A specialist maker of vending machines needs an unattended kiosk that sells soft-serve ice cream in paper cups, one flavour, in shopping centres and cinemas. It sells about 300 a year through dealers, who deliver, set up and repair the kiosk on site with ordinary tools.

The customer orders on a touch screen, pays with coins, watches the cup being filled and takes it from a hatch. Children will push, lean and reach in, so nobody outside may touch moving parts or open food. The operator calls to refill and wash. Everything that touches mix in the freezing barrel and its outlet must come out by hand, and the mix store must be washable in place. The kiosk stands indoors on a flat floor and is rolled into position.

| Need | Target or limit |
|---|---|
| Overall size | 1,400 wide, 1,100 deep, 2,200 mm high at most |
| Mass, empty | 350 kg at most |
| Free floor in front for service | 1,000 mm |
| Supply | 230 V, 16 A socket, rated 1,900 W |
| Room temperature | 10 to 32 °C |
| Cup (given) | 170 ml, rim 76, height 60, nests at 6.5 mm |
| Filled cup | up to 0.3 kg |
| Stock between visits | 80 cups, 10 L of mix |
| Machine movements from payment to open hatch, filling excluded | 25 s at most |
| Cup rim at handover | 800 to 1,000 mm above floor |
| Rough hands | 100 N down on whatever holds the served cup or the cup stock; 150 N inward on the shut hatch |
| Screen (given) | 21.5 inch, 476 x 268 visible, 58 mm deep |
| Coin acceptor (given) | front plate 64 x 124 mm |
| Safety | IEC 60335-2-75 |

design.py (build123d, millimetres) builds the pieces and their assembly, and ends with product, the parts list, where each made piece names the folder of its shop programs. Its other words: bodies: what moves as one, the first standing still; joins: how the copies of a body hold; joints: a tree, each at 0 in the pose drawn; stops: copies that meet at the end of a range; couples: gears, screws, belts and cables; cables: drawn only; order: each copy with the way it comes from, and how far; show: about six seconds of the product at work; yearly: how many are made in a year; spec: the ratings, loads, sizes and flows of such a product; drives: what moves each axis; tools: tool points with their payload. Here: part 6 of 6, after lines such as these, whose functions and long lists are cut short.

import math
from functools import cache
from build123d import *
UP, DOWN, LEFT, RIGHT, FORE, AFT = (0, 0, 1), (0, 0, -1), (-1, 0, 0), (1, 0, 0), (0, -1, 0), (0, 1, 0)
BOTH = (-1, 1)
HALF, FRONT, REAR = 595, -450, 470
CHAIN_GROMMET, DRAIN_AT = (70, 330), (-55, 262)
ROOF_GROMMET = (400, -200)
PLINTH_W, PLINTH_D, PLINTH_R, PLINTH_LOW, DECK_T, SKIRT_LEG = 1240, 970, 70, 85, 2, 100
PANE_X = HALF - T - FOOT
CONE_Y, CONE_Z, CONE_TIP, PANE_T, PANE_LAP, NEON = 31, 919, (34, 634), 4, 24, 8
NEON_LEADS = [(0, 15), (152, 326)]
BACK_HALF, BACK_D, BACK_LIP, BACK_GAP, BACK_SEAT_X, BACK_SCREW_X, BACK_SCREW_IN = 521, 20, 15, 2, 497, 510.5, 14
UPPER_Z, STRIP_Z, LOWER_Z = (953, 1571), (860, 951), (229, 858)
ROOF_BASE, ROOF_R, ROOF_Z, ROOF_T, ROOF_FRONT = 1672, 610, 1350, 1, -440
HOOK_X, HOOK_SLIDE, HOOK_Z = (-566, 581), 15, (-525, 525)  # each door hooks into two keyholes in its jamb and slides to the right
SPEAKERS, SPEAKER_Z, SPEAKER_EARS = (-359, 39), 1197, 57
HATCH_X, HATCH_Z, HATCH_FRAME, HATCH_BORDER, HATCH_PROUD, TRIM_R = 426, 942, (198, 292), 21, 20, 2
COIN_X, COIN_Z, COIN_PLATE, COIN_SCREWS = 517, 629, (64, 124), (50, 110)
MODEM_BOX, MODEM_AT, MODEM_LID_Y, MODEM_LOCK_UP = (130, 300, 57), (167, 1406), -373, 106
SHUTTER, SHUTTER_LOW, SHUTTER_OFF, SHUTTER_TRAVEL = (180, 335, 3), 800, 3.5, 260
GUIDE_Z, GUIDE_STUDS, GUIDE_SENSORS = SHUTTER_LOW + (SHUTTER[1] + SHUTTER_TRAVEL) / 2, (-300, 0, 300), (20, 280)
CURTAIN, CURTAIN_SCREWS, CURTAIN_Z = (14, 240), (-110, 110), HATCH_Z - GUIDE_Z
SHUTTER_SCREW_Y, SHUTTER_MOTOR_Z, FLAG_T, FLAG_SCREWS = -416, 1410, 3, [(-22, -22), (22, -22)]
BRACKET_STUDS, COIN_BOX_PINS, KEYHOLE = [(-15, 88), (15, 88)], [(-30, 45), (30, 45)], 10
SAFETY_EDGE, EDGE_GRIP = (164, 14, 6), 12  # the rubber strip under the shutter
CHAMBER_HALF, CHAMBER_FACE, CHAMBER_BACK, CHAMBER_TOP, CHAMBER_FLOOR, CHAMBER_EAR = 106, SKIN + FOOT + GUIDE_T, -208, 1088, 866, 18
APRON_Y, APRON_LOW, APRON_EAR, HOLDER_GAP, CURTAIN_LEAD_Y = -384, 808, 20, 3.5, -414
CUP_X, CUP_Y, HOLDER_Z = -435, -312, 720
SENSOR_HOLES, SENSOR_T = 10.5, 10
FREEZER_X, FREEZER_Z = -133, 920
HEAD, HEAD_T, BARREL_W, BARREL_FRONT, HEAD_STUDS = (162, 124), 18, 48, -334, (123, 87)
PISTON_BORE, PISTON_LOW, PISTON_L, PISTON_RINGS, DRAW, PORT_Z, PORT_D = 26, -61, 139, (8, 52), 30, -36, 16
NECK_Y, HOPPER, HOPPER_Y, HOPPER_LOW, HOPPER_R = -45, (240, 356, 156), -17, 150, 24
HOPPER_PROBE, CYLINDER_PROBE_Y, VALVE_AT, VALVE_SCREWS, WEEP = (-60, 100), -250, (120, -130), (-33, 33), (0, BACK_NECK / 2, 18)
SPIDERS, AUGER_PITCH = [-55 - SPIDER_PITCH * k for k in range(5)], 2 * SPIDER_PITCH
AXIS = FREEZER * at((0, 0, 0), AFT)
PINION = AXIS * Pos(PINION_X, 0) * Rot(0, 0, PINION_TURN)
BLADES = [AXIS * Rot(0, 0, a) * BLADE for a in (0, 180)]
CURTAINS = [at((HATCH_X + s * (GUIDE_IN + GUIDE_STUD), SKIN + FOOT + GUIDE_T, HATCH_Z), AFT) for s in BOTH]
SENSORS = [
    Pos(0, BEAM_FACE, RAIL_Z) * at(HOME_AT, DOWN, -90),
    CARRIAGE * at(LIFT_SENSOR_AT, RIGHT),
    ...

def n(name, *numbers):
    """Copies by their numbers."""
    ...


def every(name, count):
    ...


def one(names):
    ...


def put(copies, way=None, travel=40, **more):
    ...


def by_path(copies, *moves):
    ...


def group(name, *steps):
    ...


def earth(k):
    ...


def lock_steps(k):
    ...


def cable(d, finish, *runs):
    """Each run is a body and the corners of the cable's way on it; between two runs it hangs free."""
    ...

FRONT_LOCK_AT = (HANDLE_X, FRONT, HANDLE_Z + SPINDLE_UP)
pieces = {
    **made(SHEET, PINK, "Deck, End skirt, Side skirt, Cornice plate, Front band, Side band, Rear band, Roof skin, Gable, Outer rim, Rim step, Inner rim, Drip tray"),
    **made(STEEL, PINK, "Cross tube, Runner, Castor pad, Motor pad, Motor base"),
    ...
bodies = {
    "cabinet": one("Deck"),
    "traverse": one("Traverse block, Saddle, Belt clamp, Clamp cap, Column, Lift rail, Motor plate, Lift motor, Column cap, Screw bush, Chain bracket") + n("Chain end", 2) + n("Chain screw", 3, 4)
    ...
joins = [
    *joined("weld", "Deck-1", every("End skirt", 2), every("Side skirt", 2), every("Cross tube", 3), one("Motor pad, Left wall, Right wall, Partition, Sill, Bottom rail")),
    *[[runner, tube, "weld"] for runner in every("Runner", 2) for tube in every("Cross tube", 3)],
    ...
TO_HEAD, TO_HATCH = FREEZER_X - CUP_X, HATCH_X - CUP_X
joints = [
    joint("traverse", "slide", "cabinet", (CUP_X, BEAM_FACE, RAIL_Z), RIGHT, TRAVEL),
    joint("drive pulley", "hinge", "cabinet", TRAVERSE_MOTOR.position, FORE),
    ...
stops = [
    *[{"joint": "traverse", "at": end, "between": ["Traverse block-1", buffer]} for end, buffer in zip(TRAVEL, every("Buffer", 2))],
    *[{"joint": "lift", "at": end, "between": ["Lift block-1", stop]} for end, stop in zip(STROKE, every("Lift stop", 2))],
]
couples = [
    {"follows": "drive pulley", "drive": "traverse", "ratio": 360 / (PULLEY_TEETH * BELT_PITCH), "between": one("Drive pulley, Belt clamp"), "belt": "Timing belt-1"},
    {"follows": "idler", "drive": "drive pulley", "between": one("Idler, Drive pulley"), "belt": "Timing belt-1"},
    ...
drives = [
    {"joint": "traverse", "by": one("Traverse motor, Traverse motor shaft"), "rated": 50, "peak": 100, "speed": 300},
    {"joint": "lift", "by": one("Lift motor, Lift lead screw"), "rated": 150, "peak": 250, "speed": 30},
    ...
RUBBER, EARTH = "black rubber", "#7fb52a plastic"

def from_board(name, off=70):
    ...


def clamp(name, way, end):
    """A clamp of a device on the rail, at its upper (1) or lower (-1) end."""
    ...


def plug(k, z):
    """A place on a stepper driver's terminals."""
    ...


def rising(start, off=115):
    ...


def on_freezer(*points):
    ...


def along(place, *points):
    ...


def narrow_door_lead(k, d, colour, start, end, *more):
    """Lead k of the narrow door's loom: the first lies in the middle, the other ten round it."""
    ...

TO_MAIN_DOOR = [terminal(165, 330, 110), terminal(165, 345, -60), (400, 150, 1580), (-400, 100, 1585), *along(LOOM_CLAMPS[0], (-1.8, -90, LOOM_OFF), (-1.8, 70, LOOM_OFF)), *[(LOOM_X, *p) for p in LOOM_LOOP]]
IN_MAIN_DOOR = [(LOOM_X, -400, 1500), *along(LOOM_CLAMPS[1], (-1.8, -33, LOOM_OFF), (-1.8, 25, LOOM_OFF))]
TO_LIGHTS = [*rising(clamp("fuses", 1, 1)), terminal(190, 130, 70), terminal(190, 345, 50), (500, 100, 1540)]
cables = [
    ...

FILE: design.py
    # Doors and lights
    cable(
        12, RUBBER,
        ("cabinet", *rising(clamp("fuses", 2, 1)), *TO_MAIN_DOOR),
        ("main door", *IN_MAIN_DOOR, (-524, -408, 1300), (-516, -408, 1215), (-460, -408, SPEAKER_Z), (-164, -408, SPEAKER_Z), (-164, -408, 1286)),
    ),
    cable(4, RUBBER, ("main door", (-94, -408, 1286), (-140, -408, 1245), (-138, -404, 1205), (186, -404, 1200), (188, -410, 1240), (167, -426, 1248), (MODEM_AT[0], -428, 1321))),
    *[cable(4, RUBBER, ("main door", (-129, -408, 1286), (-150, -414, 1240), (-152, -418, 1205), (x, -426.5, SPEAKER_Z))) for x in SPEAKERS],
    narrow_door_lead(0, 6, RUBBER, rising(plug(2, -5), 70), [(475, -395, 1485), (450, -375, 1495), (HATCH_X, -390, 1476)]),
    narrow_door_lead(2, 4, RUBBER, from_board("brake"), [(470, -420, 1490), (450, -412, 1505), (HATCH_X + 10, -416, SHUTTER_MOTOR_Z + 70)]),
    *[
        narrow_door_lead(3 + k, 3, RUBBER, from_board(("shutter low", "shutter high", "coin")[k]), [(505, -412, 1475), (545 + 3 * k, -410, 1440), *end])
        for k, end in enumerate((*[((548, -410, GUIDE_Z + z + 20), (530.5, -430, GUIDE_Z + z)) for z in GUIDE_SENSORS], ((551, -410, 800), (530, -380, 700), (COIN_X, -370, 679))))
    ],
    narrow_door_lead(6, 3, RUBBER, rising(clamp("fuses", 0, 1)), [(510, -410, 1478), (554, -408, 1445), (554, -408, 800), (535, -376, 700), (COIN_X + 6, -366, 679)]),
    narrow_door_lead(7, 3, RUBBER, from_board("hatch"), [(470, -412, 1495), (440, -408, 1512), (335, -408, 1505), (335, -408, 1160), *along(SENSORS[7], (-10, 9, 5))]),
    *[
        narrow_door_lead(k, 3, RUBBER, from_board("hand"), [*by, (x, -412, 1115), *[(place.position.X, CURTAIN_LEAD_Y, CHAMBER_TOP + h) for h in (10, -8)], (place * Pos(0, -CURTAIN[1] / 2, SENSOR_T / 2)).position])
        for k, place, x, by in zip((8, 9), CURTAINS, (328, 526), ([(470, -416, 1498), (440, -412, 1516), (328, -412, 1500)], [(500, -412, 1475), (526, -412, 1440)]))
    ],
    narrow_door_lead(
        10, 2, RUBBER, from_board("hand"), [(485, -400, 1460), (485, -400, 1400), (485, -400, 1265)],
        ("shutter", (470, -415, 1120), (470, -430, 1135), (470, -437.7, 1125), (470, -437.7, 1095), (470, -440.5, 1070), (470, -440.5, SHUTTER_LOW + EDGE_GRIP)),
    ),
    cable(4, RUBBER, ("cabinet", *TO_LIGHTS, (*ROOF_GROMMET, 1570), (*ROOF_GROMMET, 1650), (395, -330, 1690), (390, -378, 1678))),
    *[cable(3, RUBBER, ("cabinet", *TO_LIGHTS, (s * 500, 120, 1500), (s * 560, CONE_Y + y, CONE_Z + z), (s * PANE_X, CONE_Y + y, CONE_Z + z))) for s in BOTH for y, z in NEON_LEADS],
    cable(10, "clear", ("cabinet", *on_freezer((0, WEEP[2], -28), (0, WEEP[2], -80), (70, -44, -90), (70, -44, -150)), (-90, -30, 600), (DRAIN_AT[0], -30, DRAIN_AT[1] + 10), *[(DRAIN_AT[0], y, DRAIN_AT[1]) for y in (-70, -125)])),
    # Refrigerant: hot gas, liquid to the solenoid valve and on to the expansion valve, suction; then the hopper's capillary and its suction line
    cable(8, "copper", ("cabinet", (130, 190, 335), (120, 215, 400), (-40, 215, 610), (-76, 235, 617), (-76, 250, 617))),
    cable(4, "copper", ("cabinet", (-76, 156, 277), (-70, 110, 290), (-50, -40, 600), (-47, -46, 780), (-44, -50, 830), *on_freezer((95, -65, -30), (114, -109, -25), (114, -109, -68)))),
    cable(4, "copper", ("cabinet", *on_freezer((120, -151, -68), (120, -151, 0), (95, -165, 70), (64, -212, 83)))),
    cable(8, "copper", ("cabinet", (-78, -66, 850), (-76, -65, 834), (-64, -60, 818), (-58, -57, 790), (-56, -52, 720), (-40, 50, 400), (-10, 90, 340), (15, 90, 335))),
    cable(2, "copper", ("cabinet", *on_freezer((126, -109, -68), (128, -107, 0), (143, 0, 40), (143, 245, 110), (124, 250, 170), (124, 210, 170)))),
    cable(6, "copper", ("cabinet", *on_freezer((-124, 210, 250), (-124, 262, 250), (-110, 262, -40), (128, 200, -60), (128, -20, -60), (84, -40, -65), (82, -40, -130)), (-50, -36, 720), (-30, 50, 410), (-5, 80, 345), (15, 90, 335))),
]

order = [
    # Plinth and cabinet, welded and then coated
    put("Deck"), put(every("Deck stud", 8), DOWN),
    put(every("Cross tube", 3), DOWN),
    put(every("Runner", 2), DOWN),
    put(every("Castor pad", 4), DOWN),
    put(n("End skirt", 1), FORE, 120), put(n("End skirt", 2), AFT, 120), put(n("Side skirt", 1), RIGHT), put(n("Side skirt", 2), LEFT),
    put("Motor pad", UP),
    group("left wall", put("Left wall"), put(every("Pane stud", 6) + one("Dropper bracket, Tube steady"), RIGHT)),
    group("right wall", put("Right wall"), put(every("Pane stud", 12)[6:] + every("Plate stud", 2) + n("Earth stud", 1), LEFT)),
    put("Partition", UP), put(every("Shelf tube", 2), DOWN, 50), put("Chain trough", FORE),
    put(["@left wall"], LEFT, 300), put(["@right wall"], RIGHT, 150),
    put("Sill, Header", FORE, 60), put("Bottom rail, Top rail", AFT), put("Ceiling", UP),
    *[group(f"castor {k}", put([f"Castor {part}-{k}" for part in ("plate", "fork", "wheel")])) for k in (1, 2, 3, 4)],
    put([f"@castor {k}" for k in (1, 2, 3, 4)], DOWN),
    put(every("Castor bolt", 16), DOWN, 100),
    put(n("Grommet", 1, 2), UP, 10), put(n("Grommet", 3), FORE, 10), put("Hose grommet", FORE, 10), put(n("Grommet", 4), DOWN, 10),
    put("Cord gland", DOWN), put("Gland nut", UP), put("Mains plug", FORE, 700),
    *[by_path(copies, (inward, 0, 0), (0, -700, 0)) for k, inward in ((1, 260), (2, -260)) for copies in (n("Side pane", k), every("Pane nut", 6 * k)[-6:])],
    put("Yellow neon, Pink neon", LEFT), put(n("Yellow neon", 2) + n("Pink neon", 2), RIGHT),
    put("Rating plate, Serial plate", RIGHT),
    # Roof
    group(
        "roof",
        put("Inner rim"), put(every("Sign stud", 5), AFT), put(n("Cornice plate", 2), DOWN), put("Gable, Rim step", UP), put("Outer rim", FORE), put("Roof skin", UP),
        put("Front band", FORE, 100), put(n("Side band", 1), RIGHT, 60), put(n("Side band", 2), LEFT, 60), put("Rear band", AFT), put(n("Cornice plate", 1), DOWN),
        by_path("Sign", (0, 58, 0), (0, 0, -400)), put(every("Sign nut", 5), AFT, 15), by_path("Sign light", (0, 60, 0), (0, 0, -100)),
    ),

    put(["@roof"], UP), by_path(every("Roof screw", 6)[:3], (0, 0, -70), (150, 0, 0), (0, 900, 0)), by_path(every("Roof screw", 6)[3:], (0, 0, -70), (-150, 0, 0), (0, 900, 0)),
    put("Door switch, Lamp switch", DOWN, 20), put(n("Sensor screw", 5, 6, 13, 14), DOWN, 20),
    *[by_path(n("Loom clamp", k), (0, 0, -70), (inward, 0, 0), (0, -500, 0)) for k, inward in ((1, 150), (3, -150))],
    # Cup carrier
    group(
        "holder",
        put("Lift arm"), put("Holder", FORE, 120), put("Holder top", UP),
        put("Cup sensor, Lead grommet", UP), put(n("Sensor screw", 9, 10), UP), put("Cup ring", UP), put(every("Ring screw", 2), UP),
    ),
    group(
        "column",
        put("Column"), put("Lift rail, Lift block", FORE), put(every("Lift rail screw", 8)[2:], FORE), put(every("Lift rail screw", 2), FORE, aside={"Lift block-1": [0, 0, 75]}),
        put(every("Lift stop", 2), FORE),
        put("Motor plate", DOWN), put("Chain bracket", DOWN), put(every("Motor plate screw", 2), DOWN), put(n("Chain end", 2), DOWN), put(n("Chain screw", 3, 4), DOWN),
        put("Nut block", FORE), put("Lift lead nut", UP), put(every("Lift nut screw", 2), UP),
        put("Lift motor, Lift lead screw", DOWN, 320), put(every("Lift motor screw", 4), UP, 12),
        put("Column cap", UP, 60), put("Screw bush", UP), put(n("Column screw", 3, 4), LEFT), put(n("Column screw", 7, 8), RIGHT),
    ),
    group(
        "beam",
        put("Beam"), put("Traverse rail, Traverse block", FORE), put(every("Rail screw", 16)[1:], FORE), put("Rail screw", FORE, aside={"Traverse block-1": [90, 0, 0]}), put(every("Buffer", 2), FORE),
        put(n("Home switch", 1), DOWN), put(n("Home switch screw", 1, 2), DOWN),
        put("Saddle", FORE), put(every("Saddle screw", 4), FORE), put("Belt clamp", UP), put(every("Clamp screw", 2), FORE),
    ),
    put(["@beam"], FORE, 400), put(every("Beam screw", 5), AFT),
    by_path("Traverse motor, Traverse motor shaft", (0, 60, 0), (120, 0, 0), (0, 600, 0)),
    *[by_path(copies, (0, -130, 0), (80, 0, 0), (0, -250, 0)) for copies in (every("Traverse motor screw", 4), "Drive pulley")], put("Pulley set screw", UP, 15),
    by_path("Idler stud", (0, -130, 0), (-80, 0, 0), (0, -250, 0)), *[by_path(name, (0, 40, 0), (-100, 0, 0), (0, 600, 0)) for name in ("Idler washer", "Idler screw")],
    by_path("Idler", (0, -130, 0), (-80, 0, 0), (0, -250, 0)), put("Idler clip", LEFT, 15),
    put("Timing belt", in_place="wound"), by_path("Clamp cap", (60, 0, 0), (0, -350, 0)), put(every("Clamp cap screw", 2), UP, 15),
    put(["@column"], FORE, 300), put(n("Column screw", 1, 2), LEFT, 20), put(n("Column screw", 5, 6), RIGHT, 20),
    put(n("Home switch", 2), RIGHT), put(n("Home switch screw", 3, 4), RIGHT),
    put(["@holder"], FORE, 200), put(every("Arm screw", 4), FORE),
    put(n("Chain end", 1), UP), put(n("Chain screw", 1, 2), UP),
    put("Cup", UP, 60),
    put("Lamp holder, Lamp tube", FORE), put(every("Lamp screw", 2), FORE),
    # Cup dropper
    group(
        "dropper",
        put("Dropper base"), put("Dropper motor, Dropper motor shaft", DOWN), put(every("Dropper motor screw", 4), UP),
        put("Ring gear", UP), put(every("Keeper", 4), UP), put(every("Keeper screw", 4), UP), put(every("Dropper cam", 4), UP), put("Cam magnet", UP), put("Dropper housing", UP, 60),
        put("Dropper top", UP), put(every("Housing screw", 4), UP, 60), put("Dropper collar", UP),
        put("Hall switch", UP), put(n("Sensor screw", 7, 8), UP),
    ),
    by_path(["@dropper"], (0, 0, 1), (0, -300, 0)), by_path(every("Base screw", 3), (0, 0, 130), (0, -350, 0)),
    by_path("Cup tube", (0, 0, 45), (0, -200, 0)), put("Tube cap", UP, 25),
    # Electrical plate
    group(
        "electrics",
        put("Electrical plate"), *[put([copy], AFT) for copy in earth(4)], put(n("Grommet", 7), FORE, 10), put(every("Standoff", 6), FORE), put("Drive supply, Logic supply", AFT), put(every("Supply screw", 8), FORE),
        put(every("Stepper driver", 3) + one("DIN rail"), AFT), put(every("Gear plate screw", 8), AFT),
        put("Controller board", AFT), put(every("Board screw", 6), AFT),
    ),
    by_path(["@electrics"], (-110, 0, 0), (0, 0, 10), (0, 300, 0)), by_path(every("Plate nut", 2), (-15, 0, 0), (0, 110, 0), (-120, 0, 0), (0, 200, 0)), by_path(every("Plate screw", 3), (0, 0, -70), (0, 300, 0)),
    put(every("Contactor", 2) + one("Current sensor, Lamp relay, Terminal row, Fuse row, Safety relay, Drive relay"), AFT, 250),
    *[by_path(copy, (-120, 0, 0), (0, 200, 0)) for copy in ("Earth terminal", "Earth nut")],
    group("switches", put("Switch bracket"), put("Breaker, Stop box, Stop button, Service switch", FORE), put(every("Box screw", 6), FORE, 70)),
    put(["@switches"], FORE, 400), put(every("Bracket screw", 2), UP, 160),
    # Freezer
    group(
        "barrel",
        put("Cylinder"), put("Cylinder back", AFT), put("Head flange", FORE), put(every("Head stud", 4), FORE),
    ),
    group(
        "gearbox",
        put("Gear case"), put(every("Gear dowel", 2), AFT), put("Shaft seal", FORE),
        group(
            "gears",
            put("Output shaft"), put("Wheel key", RIGHT), put("Gear wheel", AFT), put("Output inner ring, Output outer ring", FORE, 70), put(n("Output inner ring", 2) + n("Output outer ring", 2), AFT),
            group("pinion", put("Pinion shaft"), put("Pinion inner ring, Pinion outer ring", FORE), put(n("Pinion inner ring", 2) + n("Pinion outer ring", 2), AFT, 80)),
            put(["@pinion"], LEFT),
        ),
        put("Output wave washer", AFT, 60), put(["@gears"], AFT, 100), put("Pinion wave washer", AFT, 60),
        group("cover", put("Gear cover"), put("Pinion seal", AFT), put(every("Oil plug", 2), AFT)),
        put(["@cover"], AFT, 80), put("Pulley key", Plane(PINION).x_dir),
    ),
    group(
        "freezer",
        put("Freezer chassis"), put(every("Freezer foot", 4), DOWN), put("Head shroud", FORE, 80), put(["@barrel"], FORE, 340),
        by_path("Cylinder probe", (0, 45, 0), (130, 0, 0)), by_path("Evaporator", (0, 270, 0), (0, 0, 400)), put("Feed neck", UP), by_path("Drain nipple", (0, 0, -20), (200, 0, 0)),
        put("Bulkhead", AFT), put(every("Hopper bearer", 2), UP), put("Hopper floor", UP), put("Hopper wall", UP), put("Hopper coil", UP, 160), put("Freezer top", UP, 60),
        put(every("Hood lug", 2) + every("Rod cheek", 2), FORE), put("Head switch", UP), put(n("Sensor screw", 15, 16), UP),
        put("Expansion valve", UP, 12), by_path("Solenoid valve", (0, 0, 30), (80, 0, 0)), by_path(every("Valve screw", 2), (0, 0, 30), (80, 0, 0)),
        by_path("Hopper probe", (0, 0, -30), (-130, 0, 0)), *[put(name, in_place="poured") for name in ("Shroud foam", "Insulation", "Hopper jacket")],
        put("Float seal", UP), put("Float switch", UP), by_path("Float nut", (0, 0, -30), (150, 0, 0)), put(n("Grommet", 5), AFT, 10), put(n("Grommet", 6), FORE, 10),
        put(["@gearbox"], AFT, 60), put(every("Gear screw", 4), AFT, 85), put("Big pulley", AFT), put("V pulley set screw", -Plane(PINION).y_dir, 15),
        put(n("Freezer side", 1), LEFT), put(n("Freezer side", 2), RIGHT), put(every("Cover screw", 6), LEFT), put(every("Cover screw", 12)[6:], RIGHT), put("Hopper collar", UP),
    ),
    by_path(["@freezer"], (0, 0, 5), (0, 900, 0)), by_path(every("Foot screw", 4), (0, 0, -60), (0, 700, 0)),
    group("air tube", put("Air tube"), put("Air tube seal", DOWN)), by_path(["@air tube"], (0, 0, 200), (0, -500, 0)),
    group("lid", put("Hopper lid"), put("Lid knob", UP), put("Knob screw", DOWN)), put(["@lid"], UP),
    put("Push rod, Push rod ram", UP, 230), put("Rod bolt", RIGHT, 60), put("Rod nut", LEFT),
    group("hood", put("Hood"), put(every("Panel stud", 2), AFT), put("Fascia", FORE), put("Freezer panel, Freezer display", AFT), put(every("Panel nut", 2), AFT)),
    put(["@hood"], FORE, 140), put(n("Hood screw", 1, 2), LEFT), put(n("Hood screw", 3, 4), RIGHT),
    # What is washed goes in last, by hand and without tools
    group(
        "beater",
        put("Beater shaft"), *[put(n("Spider", k), FORE, 250) for k in range(1, 6)], *[put(n("Auger", k), FORE, 100, lead=-AUGER_PITCH, at=list(AXIS.position)) for k in (1, 2)],
        put("Beater hub", AFT), put("Bell seal", AFT, 70), *[put(n("Scraper", k), Plane(place).x_dir) for k, place in enumerate(BLADES, 1)],
    ),
    put(["@beater"], FORE, 330),
    group("piston", put("Piston"), put(n("Piston seal", 1), DOWN), put(n("Piston seal", 2), UP, 100)),
    group(
        "head",
        put("Head"), put("Head seal, Nose bush", AFT), put("Head magnet", UP), put(every("Nozzle insert", 2), DOWN), put("Nozzle", DOWN), put(every("Nozzle screw", 2), DOWN), put(["@piston"], UP, 130),
    ),
    put(["@head"], FORE, 60), put(every("Hand nut", 4), FORE), put("Draw pin", RIGHT),
    # Lower bay
    put(every("Motor stud", 4), UP), put(every("Motor nut", 4), UP, 110), put(n("Motor nut", 5, 6, 7, 8), UP, 60),
    group(
        "motor",
        put("Beater motor, Beater motor shaft"), put("Small pulley", FORE, 60), put(n("V pulley set screw", 2), UP),
        put("Motor base", DOWN), put(every("Motor bolt", 4), DOWN), *[by_path(n("Motor foot nut", k, k + 1), (0, 0, 10), (x, 0, 0)) for k, x in ((1, -60), (3, 60))],
    ),
    by_path(["@motor"], (0, 0, 55), (0, 450, 0)), put(n("Motor nut", 9, 10, 11, 12), UP, 50), put("V belt", in_place="wound"),
    by_path("Compressor", (0, 0, 35), (0, 500, 0)), put(every("Deck nut", 4), UP, 15),
    group("condenser", put("Condenser"), put("Filter drier, Pressure switch", FORE), put("Fan frame, Fan rotor", AFT), put(every("Fan screw", 4), AFT)),
    by_path(["@condenser"], (0, 0, 35), (0, 350, 0)), put(every("Deck nut", 8)[4:], UP, 28),
    by_path("Drip tray", (0, 0, 50), (0, -400, 0)),
    # Doors
    group(
        "shutter",
        put("Shutter"), put("Safety edge", DOWN), put("Shutter flag", AFT), put(every("Flag screw", 2), FORE), put(every("Flag nut", 2), AFT),
        put("Shutter lead nut", DOWN), put(every("Shutter nut screw", 2), DOWN),
        put(n("Shutter guide", 1), RIGHT), put(n("Shutter guide", 2), LEFT), put(every("Shutter stop", 4), AFT),
        group("shutter motor", put("Shutter motor bracket"), put("Shutter motor, Shutter lead screw", UP, 320), put(every("Shutter motor screw", 4), DOWN)),
        put(["@shutter motor"], UP, 60),
    ),
    group(
        "narrow door",
        put("Narrow door"), put(every("Door stud", 2) + every("Hanger pin", 2) + every("Guide stud", 6) + n("Earth stud", 3), AFT, 80),
        put("Narrow top cap", UP), put("Narrow bottom cap", DOWN), put(n("Bolt guide", 1), UP), put(n("Bolt guide", 2), DOWN), put(n("Hinge door leaf", 2) + n("Hinge fixed leaf", 2), AFT), put(n("Hook pin", 3, 4), AFT),
        put("Plaque, Hatch frame", FORE), put(every("Hatch screw", 4), AFT),
        put("Coin acceptor", FORE, 120), put(every("Coin screw", 4), FORE), put(every("Coin nut", 4), AFT, 12),
        by_path("Coin box", (0, 0, KEYHOLE), (0, 80, 0)), put(["@shutter"], AFT, 80),
        put(every("Door nut", 2), AFT, 80), *[put([copy], AFT, 80) for copy in earth(3)[1:]], put(n("Loom clamp", 4), AFT, 80),
        put(every("Shutter switch", 2) + every("Light curtain", 2) + one("Hatch switch"), AFT), put(every("Sensor screw", 4) + n("Sensor screw", 11, 12) + every("Curtain screw", 4), AFT),
        group("chamber", put("Chamber"), put(n("Chamber side", 1), LEFT), put(n("Chamber side", 2), RIGHT)), put(["@chamber"], AFT, 80), put(every("Guide nut", 6), AFT, 15), put(n("Lead grommet", 2, 3), UP, 10),
    ),
    by_path(["@narrow door"], (-HOOK_SLIDE, 0, 0), (0, -250, 0)), by_path(every("Hinge screw", 14)[10:], (0, 190, 0), (-300, 0, 0), (0, -400, 0)),
    *[by_path(n("Door bolt", k), (0, 0, z), (0, 110, 0), (-120, 0, 0), (0, -200, 0)) for k, z in ((1, 70), (2, -70))],
    group("modem lid", put("Modem lid"), *lock_steps(3)),
    group(
        "main door",
        put("Main door"), put(every("Screen stud", 10) + n("Earth stud", 2), AFT, 80),
        put("Main top cap", UP), put("Main bottom cap", DOWN, 60), put(every("Door rib", 2) + one("Modem box"), AFT, 90), put("Hinge door leaf, Hinge fixed leaf", AFT), put(n("Hook pin", 1, 2), AFT),
        put("Window frame", FORE), put("Window pane", AFT, 80), put(every("Window screw", 12), AFT),
        put("Screen, Screen glass", AFT, 80), put(every("Speaker", 2), AFT, 80), put(every("Screen nut", 10), AFT, 15),
        *[put([copy], AFT, 80) for copy in earth(2)[1:]], put(n("Loom clamp", 2), AFT, 80), put("Duct cover", AFT), put(every("Duct screw", 6), AFT),
        put("Modem", AFT, 80), put(["@modem lid"], AFT), put(every("Modem screw", 2), AFT),
        put("Handle case, Handle", FORE), put(every("Handle screw", 2), AFT, 15),
        put("Handle cam", AFT, 50, turn={"at": list(FRONT_LOCK_AT), "axis": list(AFT), "angle": 90}), put("Cam screw", AFT, 50),
    ),
    by_path(["@main door"], (-HOOK_SLIDE, 0, 0), (0, -150, 0)),
    by_path(every("Hinge screw", 7)[3:], (0, 250, 0), (180, 0, 0), (0, 700, 0)),
    *[by_path(n("Hinge screw", k, k + 1, k + 2), (0, 330, 0), (x, 0, 0), (0, 600, 0)) for k, x in ((1, 120), (8, -120))],
    # Back
    group("strip", put("Middle strip"), *[put([copy], FORE) for copy in earth(7)]), put(["@strip"], AFT),
    group("upper panel", put("Upper back panel"), *[put([copy], FORE) for copy in earth(5)], *lock_steps(1)),
    group("lower panel", put("Lower back panel"), put("Fan duct", FORE), put("Grille rim", AFT), put("Grille", AFT), *[put([copy], FORE) for copy in earth(6)], *lock_steps(2)),
    *[put([f"@{name} panel"], path=[[0, 0, 14], [0, 100, 0]], turn={"at": [0, REAR - BACK_D, low], "axis": list(LEFT), "angle": 4}) for name, (low, _) in (("upper", UPPER_Z), ("lower", LOWER_Z))],
    put(every("Back screw", 8), AFT),
]

product = {
    "name": "Soft-serve vending kiosk",
    "yearly": 300,
    "pieces": pieces,
    "bodies": bodies,
    "joins": joins,
    "joints": joints,
    "stops": stops,
    "couples": couples,
    "drives": drives,
    "tools": [{"on": "Cup ring-1", "at": [CUP_X, CUP_Y, HOLDER_Z], "payload_kg": 0.3}],
    "cables": cables,
    "order": order,
    "show": [
        {"move": {"handle": 90}, "seconds": 0.3},
        {"move": {"main door": 110}, "seconds": 0.8},
        {"move": {"dropper": 360}, "seconds": 0.7},
        {"move": {"traverse": TO_HEAD}, "seconds": 0.7},
        {"move": {"lift": 90}, "seconds": 0.5},
        {"move": {"draw": DRAW, "beater": -360, "fan": -720}, "seconds": 0.5},
        {"move": {"lift": 20, "beater": -1080, "fan": -2160}, "seconds": 0.9, "steady": True},
        {"move": {"draw": 0, "lift": 0}, "seconds": 0.4},
        {"move": {"traverse": TO_HATCH}, "seconds": 0.9},
        {"move": {"lift": 150}, "seconds": 0.5},
        {"move": {"shutter": SHUTTER_TRAVEL}, "seconds": 0.6},
    ],
    "spec": {
        "size": [PLINTH_W, None, ROOF_Z + ROOF_R], "grams": 255000, "volts": 230, "watts": 1900,
        "loads": [{"on": "Cup ring-1", "newtons": 100}, {"on": "Dropper base-1", "newtons": 100}, {"on": "Shutter-1", "newtons": 150, "way": list(AFT)}, {"joint": "beater", "newton_metres": 26}],
        "flows": [{"of": "ice cream mix", "bar": 0.5, "in": [FREEZER_X, NECK_Y, FREEZER_Z + 100], "out": [FREEZER_X, CUP_Y, FREEZER_Z - HEAD[1] / 2 - 1.5], "open": {"draw": DRAW}, "shut": {"draw": 0}, "bore": 8}],
    },
}
